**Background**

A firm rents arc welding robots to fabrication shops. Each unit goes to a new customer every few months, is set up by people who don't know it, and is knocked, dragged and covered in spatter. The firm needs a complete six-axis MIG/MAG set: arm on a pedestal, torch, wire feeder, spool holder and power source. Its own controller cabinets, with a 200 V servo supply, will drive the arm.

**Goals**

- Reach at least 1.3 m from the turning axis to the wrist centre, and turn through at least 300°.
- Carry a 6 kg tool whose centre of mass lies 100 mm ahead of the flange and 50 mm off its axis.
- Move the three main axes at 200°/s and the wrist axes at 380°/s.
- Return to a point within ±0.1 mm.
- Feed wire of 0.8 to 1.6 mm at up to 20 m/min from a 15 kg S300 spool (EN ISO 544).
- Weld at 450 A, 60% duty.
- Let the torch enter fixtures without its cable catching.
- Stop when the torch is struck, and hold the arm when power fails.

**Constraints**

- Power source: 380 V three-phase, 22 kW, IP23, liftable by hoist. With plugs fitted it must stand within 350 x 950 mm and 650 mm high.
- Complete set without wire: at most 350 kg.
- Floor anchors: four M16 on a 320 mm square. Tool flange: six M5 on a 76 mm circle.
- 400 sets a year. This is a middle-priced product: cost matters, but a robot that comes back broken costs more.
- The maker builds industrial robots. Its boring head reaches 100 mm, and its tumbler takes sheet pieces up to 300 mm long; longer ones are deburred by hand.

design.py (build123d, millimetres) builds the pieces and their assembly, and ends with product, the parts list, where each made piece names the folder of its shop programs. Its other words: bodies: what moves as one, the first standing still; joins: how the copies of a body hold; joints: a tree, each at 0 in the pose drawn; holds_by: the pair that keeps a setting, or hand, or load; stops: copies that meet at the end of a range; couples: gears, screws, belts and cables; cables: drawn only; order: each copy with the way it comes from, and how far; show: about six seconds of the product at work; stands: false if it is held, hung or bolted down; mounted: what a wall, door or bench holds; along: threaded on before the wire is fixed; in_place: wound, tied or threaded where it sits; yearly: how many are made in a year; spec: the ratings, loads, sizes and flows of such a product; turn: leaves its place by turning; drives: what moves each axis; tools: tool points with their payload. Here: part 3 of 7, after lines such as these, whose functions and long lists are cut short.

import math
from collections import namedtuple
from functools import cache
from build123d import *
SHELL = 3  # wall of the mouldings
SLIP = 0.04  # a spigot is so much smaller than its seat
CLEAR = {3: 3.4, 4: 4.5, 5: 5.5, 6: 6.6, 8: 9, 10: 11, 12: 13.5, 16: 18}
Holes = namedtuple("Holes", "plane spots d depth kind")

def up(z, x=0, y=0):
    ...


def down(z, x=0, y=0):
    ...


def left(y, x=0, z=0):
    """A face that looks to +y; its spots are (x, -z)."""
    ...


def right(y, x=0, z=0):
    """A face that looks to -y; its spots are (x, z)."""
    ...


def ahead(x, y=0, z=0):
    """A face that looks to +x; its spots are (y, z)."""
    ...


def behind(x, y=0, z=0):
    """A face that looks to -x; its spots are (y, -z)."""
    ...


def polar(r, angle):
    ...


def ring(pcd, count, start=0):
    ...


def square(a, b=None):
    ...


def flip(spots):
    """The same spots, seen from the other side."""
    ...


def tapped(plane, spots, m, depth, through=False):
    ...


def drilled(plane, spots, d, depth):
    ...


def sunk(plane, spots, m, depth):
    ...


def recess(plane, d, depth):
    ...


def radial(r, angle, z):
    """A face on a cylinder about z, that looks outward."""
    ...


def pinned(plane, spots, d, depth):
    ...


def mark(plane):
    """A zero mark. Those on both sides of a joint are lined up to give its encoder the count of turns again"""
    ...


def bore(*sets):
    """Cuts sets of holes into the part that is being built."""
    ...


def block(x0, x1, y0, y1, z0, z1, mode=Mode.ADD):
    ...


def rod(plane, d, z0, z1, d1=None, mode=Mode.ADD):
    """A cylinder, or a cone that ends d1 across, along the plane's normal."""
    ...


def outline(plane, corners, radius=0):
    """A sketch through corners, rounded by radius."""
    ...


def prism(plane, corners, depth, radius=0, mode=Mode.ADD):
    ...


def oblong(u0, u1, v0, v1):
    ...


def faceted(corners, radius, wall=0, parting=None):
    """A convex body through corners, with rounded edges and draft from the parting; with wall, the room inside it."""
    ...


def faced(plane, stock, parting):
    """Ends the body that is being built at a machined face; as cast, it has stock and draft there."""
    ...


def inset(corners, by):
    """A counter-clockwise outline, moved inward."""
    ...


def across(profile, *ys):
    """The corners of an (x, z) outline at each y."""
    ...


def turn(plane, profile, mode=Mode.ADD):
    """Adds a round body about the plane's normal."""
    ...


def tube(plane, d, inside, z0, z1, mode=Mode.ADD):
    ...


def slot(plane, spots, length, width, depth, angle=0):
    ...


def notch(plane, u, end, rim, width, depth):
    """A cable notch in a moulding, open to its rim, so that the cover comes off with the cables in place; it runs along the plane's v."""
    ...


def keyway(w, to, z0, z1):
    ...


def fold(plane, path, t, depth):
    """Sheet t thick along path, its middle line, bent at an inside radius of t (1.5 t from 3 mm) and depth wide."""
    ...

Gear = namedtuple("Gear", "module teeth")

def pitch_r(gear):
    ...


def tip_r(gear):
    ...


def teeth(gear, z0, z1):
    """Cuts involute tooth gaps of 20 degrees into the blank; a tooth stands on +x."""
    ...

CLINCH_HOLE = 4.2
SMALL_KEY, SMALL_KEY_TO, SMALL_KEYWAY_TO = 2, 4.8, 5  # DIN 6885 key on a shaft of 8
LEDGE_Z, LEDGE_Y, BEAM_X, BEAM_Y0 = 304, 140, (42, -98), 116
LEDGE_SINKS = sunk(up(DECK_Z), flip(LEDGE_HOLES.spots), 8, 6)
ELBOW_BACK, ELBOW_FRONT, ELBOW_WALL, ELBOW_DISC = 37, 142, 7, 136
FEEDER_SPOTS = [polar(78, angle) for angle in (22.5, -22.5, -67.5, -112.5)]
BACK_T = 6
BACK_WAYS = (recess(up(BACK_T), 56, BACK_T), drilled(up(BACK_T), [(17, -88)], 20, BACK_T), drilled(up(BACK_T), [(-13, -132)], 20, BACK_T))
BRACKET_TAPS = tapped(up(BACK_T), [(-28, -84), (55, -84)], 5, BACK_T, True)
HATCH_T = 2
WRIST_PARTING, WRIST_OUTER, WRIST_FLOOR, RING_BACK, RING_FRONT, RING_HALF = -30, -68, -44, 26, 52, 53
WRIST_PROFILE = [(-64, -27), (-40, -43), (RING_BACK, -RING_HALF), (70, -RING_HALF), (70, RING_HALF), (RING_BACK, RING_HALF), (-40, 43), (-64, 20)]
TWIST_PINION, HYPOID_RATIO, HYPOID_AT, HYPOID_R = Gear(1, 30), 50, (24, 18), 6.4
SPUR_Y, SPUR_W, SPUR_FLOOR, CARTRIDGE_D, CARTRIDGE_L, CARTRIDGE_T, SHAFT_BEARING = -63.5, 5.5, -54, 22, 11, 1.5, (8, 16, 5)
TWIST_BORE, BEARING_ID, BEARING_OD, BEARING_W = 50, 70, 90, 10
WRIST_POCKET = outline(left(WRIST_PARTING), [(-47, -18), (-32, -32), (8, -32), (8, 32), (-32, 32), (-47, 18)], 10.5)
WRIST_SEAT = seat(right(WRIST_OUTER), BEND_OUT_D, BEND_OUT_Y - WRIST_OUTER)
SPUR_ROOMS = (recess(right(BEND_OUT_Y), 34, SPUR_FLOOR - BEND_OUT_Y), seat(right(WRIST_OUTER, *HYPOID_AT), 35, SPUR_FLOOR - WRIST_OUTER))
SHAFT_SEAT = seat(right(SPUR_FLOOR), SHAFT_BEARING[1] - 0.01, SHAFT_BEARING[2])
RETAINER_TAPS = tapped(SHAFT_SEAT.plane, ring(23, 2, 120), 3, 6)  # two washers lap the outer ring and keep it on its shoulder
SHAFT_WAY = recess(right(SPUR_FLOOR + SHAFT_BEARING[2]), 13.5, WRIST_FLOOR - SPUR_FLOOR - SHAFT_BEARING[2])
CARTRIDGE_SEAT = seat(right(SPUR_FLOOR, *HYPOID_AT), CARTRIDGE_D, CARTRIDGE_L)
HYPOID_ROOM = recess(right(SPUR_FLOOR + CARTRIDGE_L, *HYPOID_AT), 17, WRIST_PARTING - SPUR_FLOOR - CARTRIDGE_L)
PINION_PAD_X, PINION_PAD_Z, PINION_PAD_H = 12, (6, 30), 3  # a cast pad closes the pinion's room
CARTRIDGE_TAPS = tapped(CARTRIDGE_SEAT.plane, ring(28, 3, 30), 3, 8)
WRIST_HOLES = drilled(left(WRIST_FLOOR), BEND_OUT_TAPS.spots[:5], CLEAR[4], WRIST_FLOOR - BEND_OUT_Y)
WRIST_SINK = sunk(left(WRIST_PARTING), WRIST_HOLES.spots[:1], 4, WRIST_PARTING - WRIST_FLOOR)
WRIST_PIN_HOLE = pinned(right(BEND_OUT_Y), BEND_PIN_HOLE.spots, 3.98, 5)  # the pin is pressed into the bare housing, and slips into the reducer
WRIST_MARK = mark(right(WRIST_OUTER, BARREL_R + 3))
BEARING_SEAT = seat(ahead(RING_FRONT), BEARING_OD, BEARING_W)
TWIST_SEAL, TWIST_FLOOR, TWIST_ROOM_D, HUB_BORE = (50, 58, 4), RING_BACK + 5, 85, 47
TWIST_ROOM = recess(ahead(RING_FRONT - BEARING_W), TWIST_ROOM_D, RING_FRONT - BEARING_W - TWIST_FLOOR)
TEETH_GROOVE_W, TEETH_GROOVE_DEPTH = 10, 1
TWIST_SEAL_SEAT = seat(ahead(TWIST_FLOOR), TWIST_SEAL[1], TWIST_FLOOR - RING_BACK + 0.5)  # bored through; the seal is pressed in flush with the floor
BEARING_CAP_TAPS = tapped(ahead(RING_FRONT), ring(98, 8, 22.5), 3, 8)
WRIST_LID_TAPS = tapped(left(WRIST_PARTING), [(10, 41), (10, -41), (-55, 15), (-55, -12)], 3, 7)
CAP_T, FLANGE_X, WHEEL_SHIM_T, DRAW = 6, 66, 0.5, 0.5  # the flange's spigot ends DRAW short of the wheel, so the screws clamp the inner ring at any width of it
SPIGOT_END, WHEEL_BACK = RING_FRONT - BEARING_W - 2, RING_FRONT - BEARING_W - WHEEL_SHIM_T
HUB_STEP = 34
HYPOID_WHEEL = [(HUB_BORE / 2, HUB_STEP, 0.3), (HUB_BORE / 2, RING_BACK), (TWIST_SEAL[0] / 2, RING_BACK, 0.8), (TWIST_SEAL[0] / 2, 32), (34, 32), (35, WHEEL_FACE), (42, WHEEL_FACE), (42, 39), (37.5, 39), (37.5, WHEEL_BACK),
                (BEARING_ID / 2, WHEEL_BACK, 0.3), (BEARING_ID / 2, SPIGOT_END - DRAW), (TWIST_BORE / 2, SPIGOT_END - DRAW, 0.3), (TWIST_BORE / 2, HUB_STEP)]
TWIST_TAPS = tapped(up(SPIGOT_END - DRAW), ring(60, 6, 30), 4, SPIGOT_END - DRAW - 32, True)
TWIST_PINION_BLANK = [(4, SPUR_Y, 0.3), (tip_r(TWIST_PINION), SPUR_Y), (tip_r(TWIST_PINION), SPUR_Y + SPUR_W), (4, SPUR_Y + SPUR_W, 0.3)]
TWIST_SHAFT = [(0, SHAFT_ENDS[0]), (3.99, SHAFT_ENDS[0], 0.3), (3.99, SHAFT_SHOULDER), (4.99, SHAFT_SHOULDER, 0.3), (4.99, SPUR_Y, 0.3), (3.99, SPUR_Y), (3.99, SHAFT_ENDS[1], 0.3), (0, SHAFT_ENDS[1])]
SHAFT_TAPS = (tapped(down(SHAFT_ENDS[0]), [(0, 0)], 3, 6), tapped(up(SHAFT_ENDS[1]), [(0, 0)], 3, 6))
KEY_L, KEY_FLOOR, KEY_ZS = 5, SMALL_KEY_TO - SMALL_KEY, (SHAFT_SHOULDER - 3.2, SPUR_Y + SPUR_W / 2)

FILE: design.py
TOOL_FLANGE = [(TWIST_BORE / 2, SPIGOT_END, 0.5), (BEARING_ID / 2 - 0.01, SPIGOT_END, 0.5), (BEARING_ID / 2 - 0.01, RING_FRONT), (37.5, RING_FRONT), (37.5, FLANGE_X - 7), (44 - SLIP / 2, FLANGE_X - 7, 0.5), (44 - SLIP / 2, FLANGE_X, 0.5), (TWIST_BORE / 2, FLANGE_X, 0.5)]
FLANGE_HOLES = (drilled(up(FLANGE_X), TWIST_TAPS.spots, CLEAR[4], FLANGE_X - SPIGOT_END), sunk(up(FLANGE_X), TWIST_TAPS.spots, 4, 8.5))  # the screws end inside the wheel, clear of the seal behind it
TOOL_TAPS = tapped(up(FLANGE_X), ring(76, 6), 5, 7, True)
TOOL_PIN_HOLE = pinned(up(FLANGE_X), [polar(38, 15)], 3.98, 5)  # a pin clocks the torch
LINER_BORE = 44  # the liner guards the torch cable
LINER = [(LINER_BORE / 2, RING_BACK, 0.8), (HUB_BORE / 2 + 0.05, RING_BACK, 0.3), (HUB_BORE / 2 + 0.05, HUB_STEP), (TWIST_BORE / 2 - 0.1, HUB_STEP), (TWIST_BORE / 2 - 0.1, FLANGE_X - 0.5, 0.3), (LINER_BORE / 2, FLANGE_X - 0.5, 1)]
CAP_NIP = 0.3  # the cap bears on the outer ring, which may be 0.15 narrow, and stays so far off the housing
BEARING_CAP = [(42.5, RING_FRONT), (44.8, RING_FRONT), (44.8, RING_FRONT + CAP_NIP), (52, RING_FRONT + CAP_NIP), (52, RING_FRONT + CAP_T, 0.5), (37.7, RING_FRONT + CAP_T), (37.7, RING_FRONT + 1), (42.5, RING_FRONT + 1)]
BEARING_CAP_HOLES = drilled(up(RING_FRONT + CAP_T), BEARING_CAP_TAPS.spots, CLEAR[3], CAP_T)
BEARING_CAP_MARK = mark(up(RING_FRONT + CAP_T, 49))


def wrist_skin(stock=0):
    parting = left(WRIST_PARTING)
    with BuildPart() as body:
        add(faceted(across(WRIST_PROFILE, -20, WRIST_OUTER + 8) + across(inset(WRIST_PROFILE, 7), WRIST_OUTER), 3, parting=parting))
        split(bisect_by=parting, keep=Keep.BOTTOM)
        with BuildPart():
            add(faceted([(x, y, z) for x in (RING_BACK, 70) for y, z in [(-40, -RING_HALF), (23, -RING_HALF), (RING_HALF, -22), (RING_HALF, 22), (23, RING_HALF), (-40, RING_HALF)]], 0, parting=parting))
            split(bisect_by=parting, keep=Keep.TOP)
        extrude(outline(parting, flip(oblong(PINION_PAD_X, RING_BACK + 3, *PINION_PAD_Z))[::-1]), PINION_PAD_H, dir=parting.z_dir, taper=5)
        faced(ahead(RING_FRONT), stock, parting)
    return body.part


def make_wrist_housing():
    with BuildPart() as part:
        add(wrist_skin())
        extrude(WRIST_POCKET, WRIST_PARTING - WRIST_FLOOR, dir=(0, -1, 0), mode=Mode.SUBTRACT)
        bore(WRIST_SEAT, *SPUR_ROOMS, SHAFT_SEAT, RETAINER_TAPS, SHAFT_WAY, CARTRIDGE_SEAT, HYPOID_ROOM, CARTRIDGE_TAPS, WRIST_HOLES, WRIST_SINK, WRIST_PIN_HOLE, WRIST_MARK)
        bore(BEARING_SEAT, TWIST_ROOM, TWIST_SEAL_SEAT, BEARING_CAP_TAPS, WRIST_LID_TAPS)
        tube(ahead(TWIST_FLOOR), TWIST_ROOM_D, TWIST_ROOM_D - 2 * TEETH_GROOVE_W, -TEETH_GROOVE_DEPTH, 0, Mode.SUBTRACT)
    return part.part


WRIST_LID_HOLES = drilled(up(HATCH_T), WRIST_LID_TAPS.spots, CLEAR[3], HATCH_T)


def make_wrist_lid():
    with BuildPart() as part:
        prism(up(0), [(-60, -17), (-38, -39), (RING_BACK - 0.6, -48.5), (RING_BACK - 0.6, 48.5), (-38, 39), (-60, 24)], HATCH_T, 2)
        prism(up(0), flip(inset(oblong(PINION_PAD_X, RING_BACK, *PINION_PAD_Z), -1)), HATCH_T, mode=Mode.SUBTRACT)
        bore(WRIST_LID_HOLES)
    return part.part


def pinion_cartridge():
    """It holds a preloaded pair of angular-contact bearings."""
    r, end = (CARTRIDGE_D - SLIP) / 2, CARTRIDGE_L - 0.3
    with BuildPart() as part:
        turn(right(SPUR_FLOOR), [(5.05, CARTRIDGE_T), (17, CARTRIDGE_T), (17, 0), (r, 0), (r, -end, 0.4), (5.05, -end), (5.05, -9), (7, -9), (7, -1), (5.05, -1)])
        bore(drilled(right(SPUR_FLOOR - CARTRIDGE_T), CARTRIDGE_TAPS.spots, CLEAR[3], CARTRIDGE_T))
    return part.part


def hypoid_pinion():
    """Its teeth and the wheel's are drawn as their pitch faces."""
    shoulder, nose = SPUR_Y + SPUR_W, WRIST_PARTING - 0.5
    with BuildPart() as part:
        turn(up(0), [(0, SPUR_Y), (3.985, SPUR_Y, 0.3), (3.985, shoulder), (5, shoulder), (5, SPUR_FLOOR + 1.05), (6.95, SPUR_FLOOR + 1.05), (6.95, SPUR_FLOOR + 8.95), (5, SPUR_FLOOR + 8.95), (5, -40), (HYPOID_R, -39), (HYPOID_R, nose, 1), (0, nose)])
        block(0, SMALL_KEY_TO, 0.01 - SMALL_KEY / 2, SMALL_KEY / 2 - 0.01, SPUR_Y + 0.5, shoulder)
    return part.part


def hypoid_wheel():
    with BuildPart() as part:
        turn(up(0), HYPOID_WHEEL)
        bore(TWIST_TAPS)
    return part.part


def twist_seal():
    r, big, width = TWIST_SEAL[0] / 2, TWIST_SEAL[1] / 2, TWIST_SEAL[2]
    with BuildPart() as part:
        turn(up(0), [(r + 1, 0), (big, 0, 0.4), (big, width), (big - 1.2, width), (big - 1.2, 1.2), (r + 1.8, 1.2), (r + 1, width - 0.5), (r, width - 0.5), (r, width - 1.5)])
    return part.part


def sealing_disc():
    with BuildPart() as part:
        rod(up(0), SPUR_ROOMS[1].d + 0.3, 0, 1.5)
    return part.part


@cache
def make_twist_pinion():
    with BuildPart() as part:
        turn(up(0), TWIST_PINION_BLANK)
        teeth(TWIST_PINION, SPUR_Y, SPUR_Y + SPUR_W)
        keyway(SMALL_KEY, SMALL_KEYWAY_TO, SPUR_Y, SPUR_Y + SPUR_W)
    return part.part


def make_twist_shaft():
    with BuildPart() as part:
        turn(up(0), TWIST_SHAFT)
        slot(ahead(SMALL_KEY_TO), [(0, z) for z in KEY_ZS], KEY_L, SMALL_KEY, SMALL_KEY, 90)
        bore(*SHAFT_TAPS)
    return part.part


@cache
def parallel_key():
    """DIN 6885 A"""
    with BuildPart() as part:
        with BuildSketch(ahead(KEY_FLOOR)):
            SlotOverall(KEY_L, SMALL_KEY, rotation=90)
        extrude(amount=SMALL_KEY)
    return part.part


def make_tool_flange():
    with BuildPart() as part:
        turn(up(0), TOOL_FLANGE)
        bore(*FLANGE_HOLES, TOOL_TAPS, TOOL_PIN_HOLE)
    return part.part


def make_cable_liner():
    with BuildPart() as part:
        turn(up(0), LINER)
    return part.part


def make_bearing_cap():
    with BuildPart() as part:
        turn(up(0), BEARING_CAP)
        bore(BEARING_CAP_HOLES, BEARING_CAP_MARK)
    return part.part


# ---------------------------------------------------------------- torch (z along the twist axis; the neck bends to -y)
MOUNT_END, SENSOR_END, HOLDER_END, SENSOR_D = 184, 250, 286, 74
NECK_TUBE, NECK_WALL, NECK_CORNER, NECK_ANGLE, NECK_RADIUS, NECK_TAIL, SLEEVE_T = 16, 3, 350, 37, 150, 80, 1
TORCH_MOUNT = [(44, FLANGE_X - 4, 0.5), (46, FLANGE_X - 4, 0.3), (46, 84, 2), (32, 84), (32, MOUNT_END, 0.5), (23, MOUNT_END, 0.5), (23, FLANGE_X, 1), (44, FLANGE_X)]
MOUNT_HOLES = (drilled(up(84), TOOL_TAPS.spots, CLEAR[5], 84 - FLANGE_X), sunk(up(84), TOOL_TAPS.spots, 5, 8))
MOUNT_PIN_HOLE = Holes(down(FLANGE_X), flip(TOOL_PIN_HOLE.spots), 4.05, 6, "blind ream")
MOUNT_TAPS = tapped(up(MOUNT_END), ring(55, 4, 45), 4, 12)
MOUNT_MARK = mark(radial(46, 0, 69))
SENSOR_HOLES = (drilled(up(SENSOR_END), MOUNT_TAPS.spots, CLEAR[4], SENSOR_END - MOUNT_END), sunk(up(SENSOR_END), MOUNT_TAPS.spots, 4, 35))
# The neck is brazed into a foot, in a fixture that sets its bend to the pin. A pilot centres the foot on the sensor's outlet, the pin clocks it, and four screws
# draw it onto the current face and the O-ring. An insulating cap covers it all
OUTLET_D, OUTLET_Z, NECK_FLANGE_Z, SOCKET_END, SOCKET_R, NECK_FOOT_PCD, GAS_GROOVE = 36, SENSOR_END - 2, 256, 276, 10.5, 30, 1.15
SENSOR_TAPS = tapped(up(OUTLET_Z), ring(NECK_FOOT_PCD, 4, 45), 3, 10)
NECK_PIN_SEAT = pinned(up(OUTLET_Z), [(0, NECK_FOOT_PCD / 2)], 3, 6)
NECK_FOOT = [(NECK_TUBE / 2 - NECK_WALL, OUTLET_Z), ((OUTLET_D - SLIP) / 2, OUTLET_Z, 0.3), ((OUTLET_D - SLIP) / 2, NECK_FLANGE_Z, 0.3), (SOCKET_R, NECK_FLANGE_Z), (SOCKET_R, SOCKET_END, 0.5),
             (NECK_TUBE / 2 + 0.05, SOCKET_END, 0.5), (NECK_TUBE / 2 + 0.05, SENSOR_END), (NECK_TUBE / 2 - NECK_WALL, SENSOR_END)]
NECK_FOOT_HOLES = (drilled(up(NECK_FLANGE_Z), SENSOR_TAPS.spots, CLEAR[3], NECK_FLANGE_Z - OUTLET_Z), Holes(up(NECK_FLANGE_Z), NECK_PIN_SEAT.spots, 3.02, NECK_FLANGE_Z - OUTLET_Z, "ream"))
NECK_CAP = [(OUTLET_D / 2 + 0.1, SENSOR_END, 0.3), (20.5, SENSOR_END, 0.3), (20.5, HOLDER_END, 2), (NECK_TUBE / 2 + SLEEVE_T + 0.2, HOLDER_END, 0.3), (NECK_TUBE / 2 + SLEEVE_T + 0.2, SOCKET_END + 4),
            (SOCKET_R + 0.1, SOCKET_END + 4), (SOCKET_R + 0.1, NECK_FLANGE_Z + 0.5, 0.3), (OUTLET_D / 2 + 0.1, NECK_FLANGE_Z + 0.5)]
NECK_CAP_WAYS = drilled(up(HOLDER_END), SENSOR_TAPS.spots, 6, HOLDER_END - NECK_FLANGE_Z - 0.5)
NECK_CAP_TAP = tapped(left(20.5, 0, 270), [(0, 0)], 6, 11, True)
SENSOR_FLUTES, FLUTE_Z = 12, (212, 243)
NECK_END = Location((0, 0, NECK_CORNER), (NECK_ANGLE, 0, 0)) * Pos(0, 0, NECK_TAIL)
HOLDER_M, HOLDER_THREAD = 14, (5, 24)  # the insulator screws on here
# The wire's liner runs on through a close bore, and seats in the cone of the contact tip. Up to the cross holes the bore is wider, and the gas flows round the liner
WIRE_LINER_D, GAS_BORE, GAS_BORE_END, TIP_THREAD = 4.5, 6.5, 44, 8
TIP_HOLDER = [(2.5, GAS_BORE_END + 0.3), (GAS_BORE / 2, GAS_BORE_END), (GAS_BORE / 2, -14, 0.7), (NECK_TUBE / 2 - NECK_WALL - 0.05, -14, 0.5), (NECK_TUBE / 2 - NECK_WALL - 0.05, 0), (NECK_TUBE / 2 + SLEEVE_T, 0),
              (NECK_TUBE / 2 + SLEEVE_T, 2), (HOLDER_M / 2, 2), (HOLDER_M / 2, HOLDER_THREAD[1] - 1), (6, HOLDER_THREAD[1]), (6, 82, 1), (2.5, 82)]
TIP_TAP = tapped(up(82), [(0, 0)], 6, 10)
GAS_HOLES = [drilled(Plane((*polar(6, angle), 40), z_dir=(*polar(1, angle), 0)), [(0, 0)], 2, 4.5) for angle in range(0, 360, 90)]
NOZZLE_M, NOZZLE_PITCH, NOZZLE_THREAD = 20, 1, (10, 24)
NOZZLE_CORE = NOZZLE_M / 2 - 0.55 * NOZZLE_PITCH
INSULATOR = [(9.1, -4, 0.5), (12.5, -4, 0.5), (12.5, 4), (NOZZLE_M / 2, 4), (NOZZLE_M / 2, NOZZLE_THREAD[1], 0.7), (HOLDER_M / 2, HOLDER_THREAD[1]), (HOLDER_M / 2, 7), (7.2, 7), (7.2, 2), (9.1, 2)]
NOZZLE = [(10.1, 4, 0.5), (12, 4), (12, 88), (9.5, 108), (8, 108), (8, 82), (NOZZLE_CORE, 72), (NOZZLE_CORE, NOZZLE_THREAD[0] + 2.65), (10.1, NOZZLE_THREAD[0] + 2)]


def make_torch_mount():
    with BuildPart() as part:
        turn(up(0), TORCH_MOUNT)
        bore(*MOUNT_HOLES, MOUNT_TAPS, MOUNT_PIN_HOLE, MOUNT_MARK)
    return part.part


def shock_sensor():
    r = SENSOR_D / 2
    with BuildPart() as part:
        turn(up(0), [(22.98, MOUNT_END - 4, 0.5), (22.98, MOUNT_END), (r, MOUNT_END, 2), (r, 205), (r - 1, 205), (r - 1, 208), (r, 208), (r, SENSOR_END, 4), (5, SENSOR_END), (5, 200), (21.5, 200), (21.5, MOUNT_END - 4)])
        tube(up(OUTLET_Z), 15.6, 11.4, -GAS_GROOVE, 0, Mode.SUBTRACT)
        bore(recess(up(SENSOR_END), OUTLET_D, SENSOR_END - OUTLET_Z), *SENSOR_HOLES, SENSOR_TAPS, NECK_PIN_SEAT)
        for x, y in ring(SENSOR_D + 5, SENSOR_FLUTES):
            rod(up(0, x, y), 8, *FLUTE_Z, mode=Mode.SUBTRACT)
    return part.part


def make_neck_foot():
    with BuildPart() as part:
        turn(up(0), NECK_FOOT)
        bore(*NECK_FOOT_HOLES)
    return part.part


def make_neck_cap():
    with BuildPart() as part:
        turn(up(0), NECK_CAP)
        bore(NECK_CAP_WAYS, NECK_CAP_TAP)
    return part.part


def along_neck(start, outside, wall):
    with BuildPart() as part:
        with BuildLine():
            FilletPolyline((0, 0, start), (0, 0, NECK_CORNER), NECK_END.position, radius=NECK_RADIUS)
        with BuildSketch(up(start)):
            Circle(outside / 2)
            Circle(outside / 2 - wall, mode=Mode.SUBTRACT)
        sweep()
    return part.part


def make_torch_neck():
    return along_neck(SENSOR_END, NECK_TUBE, NECK_WALL)


def neck_sleeve():
    return along_neck(SOCKET_END, NECK_TUBE + 2 * SLEEVE_T, SLEEVE_T)


def make_tip_holder():
    with BuildPart() as part:
        turn(up(0), TIP_HOLDER)
        bore(TIP_TAP, *GAS_HOLES)
    return part.part


def nozzle_insulator():
    with BuildPart() as part:
        turn(up(0), INSULATOR)
    return part.part


def make_gas_nozzle():
    with BuildPart() as part:
        turn(up(0), NOZZLE)
        rod(up(0), NOZZLE_M, NOZZLE_THREAD[0], NOZZLE_THREAD[1] + 2, mode=Mode.SUBTRACT)
    return part.part


def contact_tip():
    with BuildPart() as part:
        turn(up(0), [(0.7, -TIP_THREAD, 1.7), (3, -TIP_THREAD, 0.4), (3, 0), (4, 0), (4, 22), (2, 30), (0.7, 30)])
    return part.part


# ---------------------------------------------------------------- wire feeder (in the forearm's frame; the wire runs on the roll axis)
FEEDER_X0, FEEDER_X1, FEEDER_Y0, FEEDER_Y1, FEEDER_Z0, FEEDER_Z1, FEEDER_CHAMFER = -279, ELBOW_BACK - BACK_T, -64, 82, -106, 94, 19
CASE_T, DOOR_T = 2, 1.5
CASE_EDGE, CASE_TOP = FEEDER_Y1 - DOOR_T, FEEDER_Z1 - DOOR_T
FEEDER_HOLES = drilled(behind(FEEDER_X1 - CASE_T), FEEDER_SPOTS, CLEAR[5], CASE_T)
FEEDER_WAYS = (recess(ahead(FEEDER_X1), 56, CASE_T), drilled(ahead(FEEDER_X1), BACK_WAYS[1].spots, BACK_WAYS[1].d, CASE_T))
FEEDER_GLANDS, LEAD_GLAND = drilled(behind(FEEDER_X0), [(0, 0), (15, 78)], 20.4, CASE_T), drilled(behind(FEEDER_X0), [(52, 78)], 25.4, CASE_T)
HINGE_AT, HINGE_X = (FEEDER_Y0 - 3.5, FEEDER_Z1 + 3.5), (-225, -125, -25)
CASE_HINGE_HOLES = drilled(right(FEEDER_Y0), [(x, FEEDER_Z1 - 12) for x in HINGE_X], CLINCH_HOLE, CASE_T)
DOOR_HINGE_HOLES = drilled(up(FEEDER_Z1), [(x, FEEDER_Y0 + 12) for x in HINGE_X], CLINCH_HOLE, DOOR_T)
BRACKET_T, BRACKET_W, BRACKET_FOOT, BRACKET_TOP = 3, 24, 40, -72  # two angles tie the floor to the front wall and the back plate
CASE_BRACKET_HOLES = drilled(ahead(FEEDER_X1), BRACKET_TAPS.spots, CLEAR[5], CASE_T)
BRACKET_HOLE = drilled(behind(FEEDER_X1 - CASE_T - BRACKET_T, 0, BRACKET_TAPS.spots[0][1]), [(0, 0)], CLEAR[5], BRACKET_T)
LATCH_X, LATCH_Z, LATCH_W, LATCH_H, LATCH_TRAVEL, STRIKE_H = -112, -62, 22, 48, 7, 18
DOOR_OPEN = 135  # well past the dead point, so it stays open

# Four-roll drive
FEED_X, FEED_SPAN, ROLL_R, WIRE = -140, 44, 15, 1.2
FEED_GEAR, FEED_PINION = Gear(1, 36), Gear(1, 18)
WIRE_GROOVE = 1  # the wire stands 0.2 out of it, so the pressure rolls ride on the wire; they are drawn down on the rims
FEED_ROLL_BORE, ROLL_Y, ROLL_WIRES, GROOVE_ANGLE = 22, (-3.2, 6.8), (WIRE, 1), 40  # a roll is turned over for its other groove; the same roll is sold for 0.8 and 1.6
FEED_ROLL_Z = WIRE_GROOVE - WIRE / 2 - ROLL_R
PRESSURE_Z = FEED_ROLL_Z + 2 * ROLL_R
FEED_SHAFT_Z = FEED_ROLL_Z - math.sqrt((pitch_r(FEED_GEAR) + pitch_r(FEED_PINION)) ** 2 - (FEED_SPAN / 2) ** 2)
FEED_MESH = math.degrees(math.atan2(FEED_ROLL_Z - FEED_SHAFT_Z, FEED_SPAN / 2))
ROLL_XS = (FEED_X + FEED_SPAN / 2, FEED_X - FEED_SPAN / 2)
FEED_BACK, FEED_FACE, POST_Y, POST_BOTTOM, POST_TOP, POST_IN, POST_OUT, FEED_PLATE_Z = -30, -12, 9, -14, 8, 46, 72, (-52.5, 54)
FEED_PLATE_T, PIVOT_X, PIVOT_Z, ARM_OPEN = FEED_FACE - FEED_BACK, 10, 38, 100
BOLT_X, BOLT_Y, BOLT_Z, BOLT_SHANK, BOLT_L, BOLT_OPEN, REST_PIN = 57, -3.5, 15.5, 6.5, 55, 65, 4  # a swing bolt with its spring flips off each arm, and keeps its setting
ARM_T, ARM_NOSE_Y, ARM_NOSE_Z, ARM_SLOT = 7, 5, (22, 32), 8
PRESSURE_ARM = [(1.5, 45), (1.5, 30), (13, 7), (32, 7), (41, ARM_NOSE_Z[0]), (65, ARM_NOSE_Z[0]), (65, ARM_NOSE_Z[1] - 3.5), (BOLT_X + 1.8, ARM_NOSE_Z[1]), (41, ARM_NOSE_Z[1]), (20, 45)]
# An open arm lies with its back on the pin in the middle, an open bolt with its shank on a pin beside it
ARM_BACK = (Vector(PRESSURE_ARM[-2]) - Vector(PRESSURE_ARM[-1])).normalized().rotate(Axis.Z, 90)
OPEN_BACK = ARM_BACK.rotate(Axis.Z, ARM_OPEN)
ARM_STOP_Z = PIVOT_Z + (ARM_BACK.dot(Vector(PRESSURE_ARM[-1]) - Vector(PIVOT_X, PIVOT_Z)) + REST_PIN / 2 + PIVOT_X * OPEN_BACK.X) / OPEN_BACK.Y
BOLT_STOP = Vector(BOLT_X, BOLT_Z) + Vector((BOLT_SHANK + REST_PIN) / 2, 8.5).rotate(Axis.Z, -BOLT_OPEN)
FEED_MOTOR_TAPS = tapped(right(FEEDER_Y0 + CASE_T, FEED_X), [(-24, -8), (24, -8), (0, -88)], 5, 10)
# The wire and all that touches it are live. Their holes in the plate are blind, and the heads of the earthed screws lie 7 under its face
FEED_PLATE_TAPS = tapped(left(FEED_BACK, FEED_X), [(side * 27, z) for side in (1, -1) for z in (-1, 45)], 5, 12)
FEED_PLATE_HOLES = (drilled(left(FEED_FACE, FEED_X), FEED_PLATE_TAPS.spots, CLEAR[5], FEED_PLATE_T), sunk(left(FEED_FACE, FEED_X), FEED_PLATE_TAPS.spots, 5, 12),
                    drilled(left(FEED_FACE, FEED_X), [(0, -FEED_SHAFT_Z)], 11, FEED_PLATE_T))

AXLE_TAPS = tapped(left(FEED_FACE), [(x, -FEED_ROLL_Z) for x in ROLL_XS], 8, 12)
PIVOT_TAPS = tapped(left(FEED_FACE, FEED_X), [(side * PIVOT_X, -PIVOT_Z) for side in (1, -1)], 6, 11)
BOLT_TAPS = tapped(left(FEED_FACE, FEED_X), [(side * BOLT_X, -BOLT_Z) for side in (1, -1)], 5, 11)
REST_PIN_HOLES = pinned(left(FEED_FACE, FEED_X), [(0, -ARM_STOP_Z), *((side * BOLT_STOP.X, -BOLT_STOP.Y) for side in (1, -1))], REST_PIN - 0.03, 9)
CENTRE_GUIDE_HOLE = pinned(left(FEED_FACE, FEED_X), [(0, 0)], 4.96, 10)
# A pilot centres the torch socket in its post, and two screws through its foot take the 8 N m of the plug's nut, with 300 N at the most
SOCKET_SEAT = Holes(ahead(FEED_X + POST_OUT), [(0, 0)], 10, POST_OUT - POST_IN, "ream")
EURO_L, EURO_FOOT_T, EURO_BARB = 22, 6, (13, -5, -16)
EURO_TERMINAL = tapped(ahead(17, 0, EURO_L / 2), [(0, 0)], 8, 10)
EURO_HOLES = drilled(ahead(FEED_FACE + EURO_FOOT_T, 0, EURO_L / 2), [(-20, 0), (-36, 0)], CLEAR[5], EURO_FOOT_T)
SOCKET_TAPS = tapped(left(FEED_FACE, FEED_X + POST_OUT + EURO_L / 2), [(0, -z) for z, _ in EURO_HOLES.spots], 5, 11)
GUIDE_HOLE = Holes(behind(FEED_X - POST_OUT), [(0, 0)], 6, POST_OUT - POST_IN, "ream")
VALVE_TAPS = tapped(down(FEEDER_Z0 + CASE_T, -50, 20), [(-10, 0), (10, 0)], 4, 8)
CASE_MOTOR_HOLES = drilled(FEED_MOTOR_TAPS.plane.offset(CASE_T), FEED_MOTOR_TAPS.spots, CLEAR[5], CASE_T)
CASE_VALVE_HOLES = drilled(VALVE_TAPS.plane.offset(CASE_T), VALVE_TAPS.spots, CLEAR[4], CASE_T)
NEEDLE_BEARING, NEEDLE_SEAT, AXLE_L, AXLE_WASHER_T = (10, 14, 15), 13.98, 20, 1  # the seat is N6
GEAR_Y = (FEED_FACE + AXLE_WASHER_T + 0.2, -5.5)
FEED_GEAR_BLANK = [(NEEDLE_SEAT / 2, GEAR_Y[0], 0.3), (tip_r(FEED_GEAR), GEAR_Y[0]), (tip_r(FEED_GEAR), GEAR_Y[1]), (ROLL_R - 1, GEAR_Y[1]), (ROLL_R - 1, ROLL_Y[0]),
                   ((FEED_ROLL_BORE - SLIP) / 2, ROLL_Y[0]), ((FEED_ROLL_BORE - SLIP) / 2, ROLL_Y[1], 0.5), (NEEDLE_SEAT / 2, ROLL_Y[1], 0.3)]
DRIVE_PIN_HOLE = Holes(radial(FEED_ROLL_BORE / 2, 0, sum(ROLL_Y) / 2), [(0, 0)], 2.98, 4.3, "ream")
FEED_PINION_BLANK = [(4, FEED_FACE + 0.5, 0.3), (tip_r(FEED_PINION), FEED_FACE + 0.5), (tip_r(FEED_PINION), -5), (4, -5, 0.3)]
FEED_SHAFT_TAP = tapped(up(-5.3), [(0, 0)], 3, 8)
KNOB_Z, THRUST_T = 51, 1
Spring = namedtuple("Spring", "wire outer coils free fitted")
PRESSURE_SPRING = Spring(1.6, 10.5, 6, 23, KNOB_Z - ARM_NOSE_Z[1] - THRUST_T)
PRESSURE_KNOB = [(2.1, 0), (7.5, 0, 0.5), (7.5, 24, 1.5), (2.1, 24)]
KNOB_TAP = tapped(up(24), [(0, 0)], 5, 24, True)
INLET_GUIDE = [(1, 0, 0.5), (5, 0, 0.5), (5, 8), (3.02, 8), (3.02, 40, 1), (1, 40)]


def coil(spring):
    """A compression spring, as a tube of its fitted length."""
    with BuildPart() as part:
        tube(up(0), spring.outer, spring.outer - 2 * spring.wire, 0, spring.fitted)
    return part.part


def make_feeder_case():
    t = CASE_T
    with BuildPart() as part:
        fold(up(FEEDER_Z0 + 3 * t), [(FEEDER_X0 + t / 2, CASE_EDGE), (FEEDER_X0 + t / 2, FEEDER_Y0 + t / 2), (FEEDER_X1 - t / 2, FEEDER_Y0 + t / 2), (FEEDER_X1 - t / 2, CASE_EDGE)], t, CASE_TOP - FEEDER_Z0 - 3 * t)
        fold(ahead(FEEDER_X0 + 3 * t), [(FEEDER_Y0 + t / 2, 0), (FEEDER_Y0 + t / 2, FEEDER_Z0 + t / 2), (CASE_EDGE - t / 2, FEEDER_Z0 + t / 2), (CASE_EDGE - t / 2, FEEDER_Z0 + STRIKE_H)], t, FEEDER_X1 - FEEDER_X0 - 6 * t)
        prism(ahead(FEEDER_X0), [(CASE_EDGE, CASE_TOP - FEEDER_CHAMFER), (CASE_EDGE, CASE_TOP), (CASE_EDGE - FEEDER_CHAMFER, CASE_TOP)], FEEDER_X1 - FEEDER_X0, mode=Mode.SUBTRACT)
        bore(FEEDER_HOLES, *FEEDER_WAYS, FEEDER_GLANDS, LEAD_GLAND, CASE_HINGE_HOLES, CASE_BRACKET_HOLES, CASE_MOTOR_HOLES, CASE_VALVE_HOLES)
    return part.part


@cache
def make_feeder_bracket():
    x, z = FEEDER_X1 - CASE_T - BRACKET_T / 2, FEEDER_Z0 + CASE_T + BRACKET_T / 2
    with BuildPart() as part:
        fold(right(BRACKET_W / 2), [(x - BRACKET_FOOT, z), (x, z), (x, BRACKET_TOP)], BRACKET_T, BRACKET_W)
        bore(BRACKET_HOLE)
    return part.part


def make_feeder_door():
    y, z = FEEDER_Y1 - DOOR_T / 2, FEEDER_Z1 - DOOR_T / 2
    with BuildPart() as part:
        fold(ahead(FEEDER_X0 - 1), [(y, FEEDER_Z0), (y, z - FEEDER_CHAMFER), (y - FEEDER_CHAMFER, z), (FEEDER_Y0, z)], DOOR_T, FEEDER_X1 - FEEDER_X0 + 1)
        prism(left(CASE_EDGE, LATCH_X, LATCH_Z), square(LATCH_W, LATCH_H), DOOR_T, mode=Mode.SUBTRACT)
        bore(DOOR_HINGE_HOLES)
    return part.part


def hinge_leaf(on_door):
    """Half of a continuous hinge; the pin and the stop are on the case's leaf."""
    x0, x1, axis = HINGE_X[0] - 20, HINGE_X[-1] + 20, ahead(0, *HINGE_AT)
    knuckles = [(x0 + 40 * k + 0.1, x0 + 40 * k + 39.9) for k in range(6) if k % 2 == on_door]
    with BuildPart() as part:
        if on_door:
            block(x0, x1, FEEDER_Y0 + 1, FEEDER_Y0 + 20, FEEDER_Z1, FEEDER_Z1 + 1.5)
        else:
            block(x0, x1, FEEDER_Y0 - 1.5, FEEDER_Y0, FEEDER_Z1 - 20, FEEDER_Z1 - 1)
        for a, b in knuckles:
            rod(axis, 6, a, b)
            if on_door:
                block(a, b, HINGE_AT[0], FEEDER_Y0 + 1, FEEDER_Z1, FEEDER_Z1 + 1.5)
            else:
                block(a, b, FEEDER_Y0 - 1.5, FEEDER_Y0, FEEDER_Z1 - 1, HINGE_AT[1] - 1)
                prism(axis.offset(a).rotated((DOOR_OPEN, 0, 0)), oblong(0, 11, -2, 1), b - a)
        rod(axis, 3.1 if on_door else 3, x0 + 0.1, x1 - 0.1, mode=Mode.SUBTRACT if on_door else Mode.ADD)
        holes = DOOR_HINGE_HOLES if on_door else CASE_HINGE_HOLES
        bore(drilled(holes.plane.offset(1.5), holes.spots, CLEAR[3], 1.5))
    return part.part


def latch_body():
    """On the door's outer face; z is out of the door."""
    with BuildPart() as part:
        prism(up(0), square(LATCH_W + 5, LATCH_H + 5), 1.5, 2)
        prism(up(-1), square(LATCH_W, LATCH_H), 1)
        block(-LATCH_W / 2, LATCH_W / 2, -16, LATCH_H / 2, -10, 0)
        prism(up(-DOOR_T - 1.5), square(LATCH_W + 1, 20), 1.5)
        block(-7, 7, -LATCH_TRAVEL - 8, 8, -8, 2, Mode.SUBTRACT)
        block(-7, 7, 0, LATCH_H, -8, -3.6, Mode.SUBTRACT)
    return part.part


def latch_bolt():
    """Its bevel rides over the edge of the case as the door shuts."""
    nose = LATCH_Z - FEEDER_Z0 - STRIKE_H + 5
    with BuildPart() as part:
        block(-6.9, 6.9, -8, 8, -7.9, 2.5)
        prism(ahead(-6.9), [(0, -7.9), (nose - 5.5, -7.9), (nose, -4.4), (nose, -3.7), (0, -3.7)], 13.8)
    return part.part


def feed_motor():
    with BuildPart() as part:
        prism(left(FEEDER_Y0 + CASE_T, FEED_X), oblong(-32, 32, -6, 100), FEED_BACK - FEEDER_Y0 - CASE_T, 6)
        rod(behind(FEED_X, -36.5, -78), 50, 30, 125)
        rod(left(0, FEED_X, FEED_SHAFT_Z), 8.1, -50, 0, mode=Mode.SUBTRACT)
        rod(left(0, FEED_X, FEED_SHAFT_Z), 40.1, -50, -38, mode=Mode.SUBTRACT)
        bore(FEED_MOTOR_TAPS, FEED_PLATE_TAPS)
    return part.part


def feed_shaft():
    with BuildPart() as part:
        turn(up(0), [(0, -49.9), (20, -49.9), (20, -38.1), (4.01, -38.1), (4.01, FEED_BACK + 0.2), (5, FEED_BACK + 0.2), (5, FEED_FACE + 0.5), (3.985, FEED_FACE + 0.5), (3.985, -5.3, 0.3), (0, -5.3)])
        block(0, SMALL_KEY_TO, 0.01 - SMALL_KEY / 2, SMALL_KEY / 2 - 0.01, FEED_FACE + 0.5, -5.5)
        bore(FEED_SHAFT_TAP)
    return part.part


def make_feed_plate():
    with BuildPart() as part:
        block(FEED_X - POST_OUT, FEED_X + POST_OUT + EURO_L, FEED_BACK, FEED_FACE, *FEED_PLATE_Z)
        for side in (1, -1):
            block(FEED_X + side * POST_IN, FEED_X + side * POST_OUT, FEED_FACE, POST_Y, POST_BOTTOM, POST_TOP)
        bore(*FEED_PLATE_HOLES, AXLE_TAPS, PIVOT_TAPS, BOLT_TAPS, REST_PIN_HOLES, CENTRE_GUIDE_HOLE, SOCKET_SEAT, SOCKET_TAPS, GUIDE_HOLE)
    return part.part


@cache
def make_feed_gear():
    with BuildPart() as part:
        turn(up(0), FEED_GEAR_BLANK)
        teeth(FEED_GEAR, FEED_FACE, GEAR_Y[1])
        bore(DRIVE_PIN_HOLE)
    return part.part


@cache
def feed_roll():
    lean = math.radians(GROOVE_ANGLE / 2)
    with BuildPart() as part:
        turn(up(0), [(FEED_ROLL_BORE / 2, ROLL_Y[0], 0.3), (ROLL_R, ROLL_Y[0], 0.5), (ROLL_R, ROLL_Y[1], 0.5), (FEED_ROLL_BORE / 2, ROLL_Y[1], 0.3)])
        for wire, z in zip(ROLL_WIRES, (0, sum(ROLL_Y))):
            centre = ROLL_R - wire * (WIRE_GROOVE / WIRE - 0.5)
            flank = [(r, wire / 2 / math.cos(lean) + (r - centre) * math.tan(lean)) for r in (centre - 0.75 * wire, ROLL_R + 1)]
            turn(up(z), flank + flip(flank[::-1]), Mode.SUBTRACT)
        keyway(3.1, FEED_ROLL_BORE / 2 + 1.3, *ROLL_Y)
    return part.part


def centre_guide():
    with BuildPart() as part:
        rod(left(0), 5, FEED_FACE - CENTRE_GUIDE_HOLE.depth, -1.5)
        rod(ahead(0), 5.4, -11, 11)
        turn(ahead(0), [(0, -11), (2.2, -11), (1, -8), (1, 11), (0, 11)], Mode.SUBTRACT)
    return part.part


@cache
def swing_bolt():
    """About its eye, with its shank along z. The thrust washer stops on the shank's end when the bolt is off the arm."""
    shank = ARM_NOSE_Z[1] - BOLT_Z - 0.5
    with BuildPart() as part:
        turn(up(0), [(0, 4), (BOLT_SHANK / 2, 4), (BOLT_SHANK / 2, shank), (2.5, shank), (2.5, BOLT_L, 0.6), (0, BOLT_L)])
        tube(left(0), 12, 6.05, -3.4, 3.4)
    return part.part


@cache
def spring_washer():
    """Drawn free, 0.2 into the head that presses it."""
    with BuildPart() as part:
        turn(up(0), [(4.1, 0.95), (7, 0), (7, 0.3), (4.1, 1.25)])
    return part.part


def make_feed_pinion():
    with BuildPart() as part:
        turn(up(0), FEED_PINION_BLANK)
        teeth(FEED_PINION, FEED_FACE, -5)
        keyway(SMALL_KEY, SMALL_KEYWAY_TO, FEED_FACE, -5)
    return part.part


def arm_outline(side, y):
    return outline(right(y), [(side * x, z) for x, z in PRESSURE_ARM], 3.2)


def arm_holes(side):
    face = left(FEED_FACE + ARM_T)
    return Holes(face, [(side * PIVOT_X, -PIVOT_Z)], 8, ARM_T, "ream"), tapped(face, [(side * FEED_SPAN / 2, -PRESSURE_Z)], 6, ARM_T, True)


def arm_slot(side):
    """The ends of the middle line of the slot for the swing bolt; it runs out of the nose."""
    return side * (BOLT_X + (ARM_SLOT - BOLT_SHANK) / 2), side * (BOLT_X + 2 * ARM_SLOT)


def pressure_arm(side):
    with BuildPart() as part:
        extrude(arm_outline(side, FEED_FACE), ARM_NOSE_Y - FEED_FACE, dir=(0, 1, 0))
        block(-side, side * (POST_IN + 2), FEED_FACE + ARM_T, ARM_NOSE_Y, 0, 50, Mode.SUBTRACT)
        inner, outer = arm_slot(side)
        slot(up(ARM_NOSE_Z[1]), [((inner + outer) / 2, BOLT_Y)], abs(outer - inner) + ARM_SLOT, ARM_SLOT, ARM_NOSE_Z[1] - ARM_NOSE_Z[0])
        bore(*arm_holes(side))
    return part.part


def make_front_pressure_arm():
    return pressure_arm(1)


def make_rear_pressure_arm():
    return pressure_arm(-1)


@cache
def make_pressure_knob():
    with BuildPart() as part:
        turn(up(0), PRESSURE_KNOB)
        bore(KNOB_TAP)
    return part.part


@cache
def make_pressure_spring():
    return coil(PRESSURE_SPRING)


def make_inlet_guide():
    with BuildPart() as part:
        turn(up(0), INLET_GUIDE)
    return part.part


@cache
def threaded_rod(m, length):
    with BuildPart() as part:
        rod(up(0), m, -length, 0)
    return part.part


def euro_socket():
    """Euro central connector, M33 x 2, on a block with a foot, a terminal face and a barb for the gas hose. Its gas channel is left undrawn."""
    pilot = (SOCKET_SEAT.d - SLIP) / 2
    with BuildPart() as part:
        block(FEED_FACE, EURO_TERMINAL.plane.origin.X, -10, 10, 0, EURO_L)
        block(FEED_FACE, FEED_FACE + EURO_FOOT_T, -44, 0, 0, EURO_L)
        turn(up(0), [(0, -34), (2.5, -34), (2.5, -23), (pilot, -20), (pilot, EURO_L), (16.5, EURO_L), (16.5, 42), (0, 42)])
        turn(up(EURO_BARB[2], *EURO_BARB[:2]), [(1.5, 0), (2.2, 0), (3, 5), (2.5, 5), (2.5, -EURO_BARB[2]), (1.5, -EURO_BARB[2])])
        bore(drilled(up(42), [(0, 0)], 2, 76), EURO_TERMINAL, EURO_HOLES)
    return part.part


def euro_plug():
    with BuildPart() as part:
        turn(up(0), [(16.5, 30), (22, 30, 1), (22, 55, 2), (17, 55), (15, 75), (1, 75), (1, 42), (16.5, 42)])
    return part.part


def gas_valve():
    with BuildPart() as part:
        block(-66, -34, 8, 32, FEEDER_Z0 + CASE_T, -84)
        rod(up(0, -50, 20), 28, -84, -52)
        rod(ahead(0, 20, -91), 8, -78, -22)
        bore(VALVE_TAPS)
    return part.part


# ---------------------------------------------------------------- spool case and its bracket (in the turret's frame; round pieces have z along +y)
SPOOL_AXIS = left(0, -68, 514)
SHELL_Y, RIM_Y, LID_Y, STAR_Y, RIM_R, LID_R, LID_END_R, BOSS_R = 182, 209, 345, 371, 186, 178, 174, 68
SPINDLE_Y, SPOOL_Y, SPOOL_W, SPINDLE_END = SHELL_Y + SHELL, 205, 103, 304  # spindle, hub and drag
BEAM, TRAY_Y, TRAY_T, STAND_T, STAND_W, STAND_FLANGE, STAND_TOP = 30, 234, 4, 6, 112, 38, 560
TRAY_TOP = LEDGE_Z + TRAY_T
BEAM_L, BEAM_REBATE = TRAY_Y - BEAM_Y0, 1.5 * TRAY_T
BEAM_TAPS = (tapped(up(BEAM / 2), [(0, LEDGE_SINKS.spots[0][1] - BEAM_Y0)], 8, 18), tapped(left(BEAM_L), [(0, 0)], 8, 18))
TRAY_HOLES = drilled(left(TRAY_Y + TRAY_T, 0, LEDGE_Z - BEAM / 2), [(x, 0) for x in BEAM_X], CLEAR[8], TRAY_T)
TRAY_BOLTS = drilled(up(TRAY_TOP, SPOOL_AXIS.origin.X, 154), [(-7, 0), (24, 0)], CLEAR[6], TRAY_T)
SHELL_BOLTS = drilled(up(SPINDLE_Y), [(-28, 55), (28, 55)], CLEAR[5], SHELL)  # they keep the case from turning
STAND_FACE = right(SHELL_Y - STAND_T, SPOOL_AXIS.origin.X, SPOOL_AXIS.origin.Z)
STAND_HOLES = (drilled(TRAY_BOLTS.plane.offset(STAND_T), TRAY_BOLTS.spots, CLEAR[6], STAND_T), drilled(STAND_FACE, [(0, 0)], CLEAR[12], STAND_T), drilled(STAND_FACE, flip(SHELL_BOLTS.spots), CLEAR[5], STAND_T))
LATCH_ANGLES, PAD_H, LID_PLAY = (0, 90, 180, 270), 1.4, 2.5
SPINDLE_HOLE = drilled(down(SHELL_Y), [(0, 0)], 25, SHELL)  # the spindle reaches through it, and is clamped steel on steel
SPINDLE = [(0, SHELL_Y), (12.2, SHELL_Y, 0.5), (12.2, SPINDLE_Y), (27, SPINDLE_Y, 0.5), (27, 197, 0.5), (9.97, 197), (9.97, SPINDLE_END, 0.5), (0, SPINDLE_END)]
SPINDLE_TAPS = (tapped(down(SHELL_Y), [(0, 0)], 12, 22), tapped(up(SPINDLE_END), [(0, 0)], 8, 18))
DRAG_Y, DRAG_WASHER_T, DRAG_CAP_Y, HUB_END = 280, 2, 312, 326  # a lock nut sets the drag: 1.1 N m as drawn, 2 with the cap down on the spindle
DRAG_SPRING = Spring(3, 28, 4, 39, DRAG_CAP_Y - DRAG_Y - DRAG_WASHER_T)
SPOOL_FACE, HUB_M, HUB_PITCH = SPOOL_Y + SPOOL_W, 48, 3
HUB_THREAD = (SPOOL_FACE + 2, HUB_END)
# Hub of 50 and pin of 8 for the bore of 50.5 and the hole of 10 at 44.5 of an EN ISO 544 spool
SPOOL_HUB = [(10.1, 197, 0.5), (52, 197, 0.5), (52, SPOOL_Y, 0.5), (25, SPOOL_Y), (25, SPOOL_FACE - 5), (HUB_M / 2, SPOOL_FACE - 4), (HUB_M / 2, HUB_END, 2), (16, HUB_END, 0.5), (16, DRAG_Y), (10.1, DRAG_Y)]
HUB_PIN_HOLE = Holes(up(SPOOL_Y), [(44.5, 0)], 7.95, 8, "ream")
# The wire leaves the winding on its tangent, through a notch in the lid into a conduit, whose end an angle on the shell holds
WIRE_OUT, ANGLE_T, ANGLE_W, OUTLET_NOTCH = (-168, 125, SPOOL_Y + 51), 3, 40, 16
LID_NOTCH = (ahead(-100), WIRE_OUT[1], WIRE_OUT[2] + 10, RIM_Y, OUTLET_NOTCH, 60)
OUTLET_BOLTS = drilled(up(SPINDLE_Y), [(-95, 115), (-115, 115)], CLEAR[5], SHELL)
OUTLET_FOOT_HOLES = drilled(down(SHELL_Y - ANGLE_T), flip(OUTLET_BOLTS.spots), CLEAR[5], ANGLE_T)
CONDUIT_HOLE = drilled(behind(WIRE_OUT[0] - ANGLE_T, *WIRE_OUT[1:]), [(0, 0)], 20.4, ANGLE_T)


def on_lid(angle):
    """A plane on a latch pad; its y runs toward the lid's crown."""
    lean = (LID_R - LID_END_R) / (LID_Y - RIM_Y)
    return Plane((*polar(LID_R + PAD_H, angle), RIM_Y), (*polar(1, angle + 90), 0), (*polar(1, angle), lean))


LATCH_SPOTS = [(0, 26), (0, 62)]
LID_LATCH_HOLES = [drilled(on_lid(angle), LATCH_SPOTS, 4, SHELL + PAD_H + 0.3) for angle in LATCH_ANGLES]


@cache
def make_spool_beam():
    with BuildPart() as part:
        block(-BEAM / 2, BEAM / 2, 0, BEAM_L, -BEAM / 2, BEAM / 2)
        block(-BEAM / 2, BEAM / 2, BEAM_L - BEAM_REBATE, BEAM_L, BEAM / 2 - BEAM_REBATE, BEAM / 2, Mode.SUBTRACT)
        bore(*BEAM_TAPS)
    return part.part


def make_spool_tray():
    with BuildPart() as part:
        fold(ahead(BEAM_X[1] - 18), [(LEDGE_Y + 2, LEDGE_Z + TRAY_T / 2), (TRAY_Y + TRAY_T / 2, LEDGE_Z + TRAY_T / 2), (TRAY_Y + TRAY_T / 2, LEDGE_Z - BEAM - 4)], TRAY_T, BEAM_X[0] - BEAM_X[1] + 36)
        slot(TRAY_HOLES.plane, [(sum(BEAM_X) / 2, 3)], 104, 12, TRAY_T)
        bore(TRAY_HOLES, TRAY_BOLTS)
    return part.part


def make_spool_stand():
    t, x, y = STAND_T, SPOOL_AXIS.origin.X, SHELL_Y - STAND_T / 2
    with BuildPart() as part:
        fold(up(TRAY_TOP + 3.5 * t, x), [(-STAND_W / 2, y - STAND_FLANGE), (-STAND_W / 2, y), (STAND_W / 2, y), (STAND_W / 2, y - STAND_FLANGE)], t, STAND_TOP - TRAY_TOP - 3.5 * t)
        fold(ahead(x - STAND_W / 2 + 3 * t), [(y, 400), (y, TRAY_TOP + t / 2), (y - STAND_FLANGE + 1, TRAY_TOP + t / 2)], t, STAND_W - 6 * t)
        bore(*STAND_HOLES)
    return part.part


def spool_shell_skin():
    with BuildPart() as body:
        turn(up(0), [(0, SHELL_Y), (LID_R - 1, SHELL_Y, 2), (LID_R, RIM_Y - SHELL), (RIM_R + SHELL, RIM_Y - SHELL), (RIM_R + SHELL + 0.3, RIM_Y + 6), (0, RIM_Y + 6)])
    return body.part


def make_spool_shell():
    with BuildPart() as part:
        add(spool_shell_skin())
        turn(up(0), [(0, SPINDLE_Y), (LID_R - 4, SPINDLE_Y, 1), (LID_R - SHELL, RIM_Y), (RIM_R + 0.3, RIM_Y), (RIM_R + 0.6, RIM_Y + 6), (0, RIM_Y + 6)], Mode.SUBTRACT)
        bore(SPINDLE_HOLE, SHELL_BOLTS, OUTLET_BOLTS)
    return part.part


def make_outlet_angle():
    x, z = WIRE_OUT[0] - ANGLE_T / 2, SHELL_Y - ANGLE_T / 2
    with BuildPart() as part:
        fold(right(WIRE_OUT[1] + ANGLE_W / 2), [(-84, z), (x, z), (x, WIRE_OUT[2] + ANGLE_W / 2)], ANGLE_T, ANGLE_W)
        bore(OUTLET_FOOT_HOLES, CONDUIT_HOLE)
    return part.part


def spool_lid_skin(wall=0):
    with BuildPart() as body:
        turn(up(0), [(0, RIM_Y), (LID_R - wall, RIM_Y), (LID_END_R - wall, LID_Y - wall), (0, LID_Y - wall)])
        fillet(body.edges().filter_by(GeomType.CIRCLE).sort_by(Axis.Z)[-1], 5 - wall)
        rod(up(0), 2 * (BOSS_R + 2 - wall), LID_Y - 5, STAR_Y - wall, 2 * (BOSS_R - wall))
        ray = faceted([(x, side * y, z) for side in (1, -1) for x, y, z in ((20, 68, LID_Y - 6), (167, 10, LID_Y - 6), (165, 4, LID_Y + 1), (20, 21, STAR_Y - 1), (BOSS_R - 4, 16, STAR_Y - 1))], 0)
        with PolarLocations(0, 4):
            add(Pos(0, 0, -1.15 * wall) * ray)
        if not wall:
            rod(up(RIM_Y), 2 * RIM_R - LID_PLAY, 0, SHELL)
            for angle in LATCH_ANGLES:
                with BuildPart():
                    turn(up(0), [(LID_R - 2, RIM_Y), (LID_R + PAD_H, RIM_Y), (LID_END_R + PAD_H + 0.5, LID_Y - 17), (LID_END_R - 1.5, LID_Y - 17)])
                    extrude(outline(on_lid(angle).offset(-6), [(-22, -9), (22, -9), (20, 117), (-20, 117)], 7), 9, dir=on_lid(angle).z_dir, mode=Mode.INTERSECT)
    return body.part


def moulded_lid():
    with BuildPart() as part:
        add(spool_lid_skin())
        add(spool_lid_skin(SHELL), mode=Mode.SUBTRACT)
        notch(*LID_NOTCH)
    return part.part


def make_spool_lid():
    with BuildPart() as part:
        add(moulded_lid())
        bore(*LID_LATCH_HOLES)
    return part.part


@cache
def toggle_latch():
    """Its wire loop hooks behind the rim of the shell."""
    high, hook = RIM_R + SHELL - LID_R - PAD_H + 1.9, -SHELL - 1.65
    with BuildPart() as part:
        block(-8, 8, 20, 68, 0, 1.5)
        block(-9, 9, 32, 52, 1.5, high + 2)
        block(-6, 6, 52, 58, high - 1, high + 1)
        for side in (1, -1):
            rod(left(0, side * 10, high), 3, hook, 40)
            rod(up(0, side * 10, hook), 2.9, high - 7, high + 1)
        rod(ahead(0, hook, high - 6), 2.8, -10, 10)
        bore(drilled(up(1.5), LATCH_SPOTS, CLEAR[3], 1.5))
    return part.part


def make_spool_spindle():
    with BuildPart() as part:
        turn(up(0), SPINDLE)
        bore(*SPINDLE_TAPS)
    return part.part


def make_spool_hub():
    with BuildPart() as part:
        turn(up(0), SPOOL_HUB)
        bore(HUB_PIN_HOLE)
    return part.part


def make_drag_spring():
    return coil(DRAG_SPRING)


def spool_nut():
    with BuildPart() as part:
        turn(up(SPOOL_FACE), [(24.3, 0), (40, 0, 1), (40, 4, 1), (30, 4), (30, 20, 1), (HUB_M / 2, 20), (HUB_M / 2, 4), (24.3, 4)])
        for x, y in ring(62, 6):
            rod(up(SPOOL_FACE, x, y), 10, 4, 18)
    return part.part


def wire_spool():
    """EN ISO 544 S300, wound with 15 kg of wire."""
    with BuildPart() as part:
        turn(up(SPOOL_Y), [(25.5, 0), (150, 0), (150, 5), (138, 5), (138, SPOOL_W - 5), (150, SPOOL_W - 5), (150, SPOOL_W), (25.5, SPOOL_W)])
        bore(drilled(down(SPOOL_Y), HUB_PIN_HOLE.spots, 10.2, 20))
    return part.part


# ---------------------------------------------------------------- power source (front at y = 0, on the floor)
CASE_W, CASE_L, CASE_H, FEET = 300, 620, 480, 72
TOP_Z, SIDE_X, SHEET, SIDE_T = FEET + CASE_H, CASE_W / 2, 1.5, 1.2
FRAME_X = SIDE_X - 2 * SIDE_T
FRONT_Y, DECK_TOP, LEAN_Z, SHOULDER_H, ROOF_X, ROOF_Y, EAVES, FLANGE = 36, 350, 318, 24, 107, 65, 12, 22
FLOOR_Z = FEET + SHEET
SIDE_OUTLINE = [(FRONT_Y, FEET - 12), (CASE_L, FEET - 12), (CASE_L, TOP_Z - 28), (ROOF_Y, TOP_Z - 28), (FRONT_Y, LEAN_Z)]
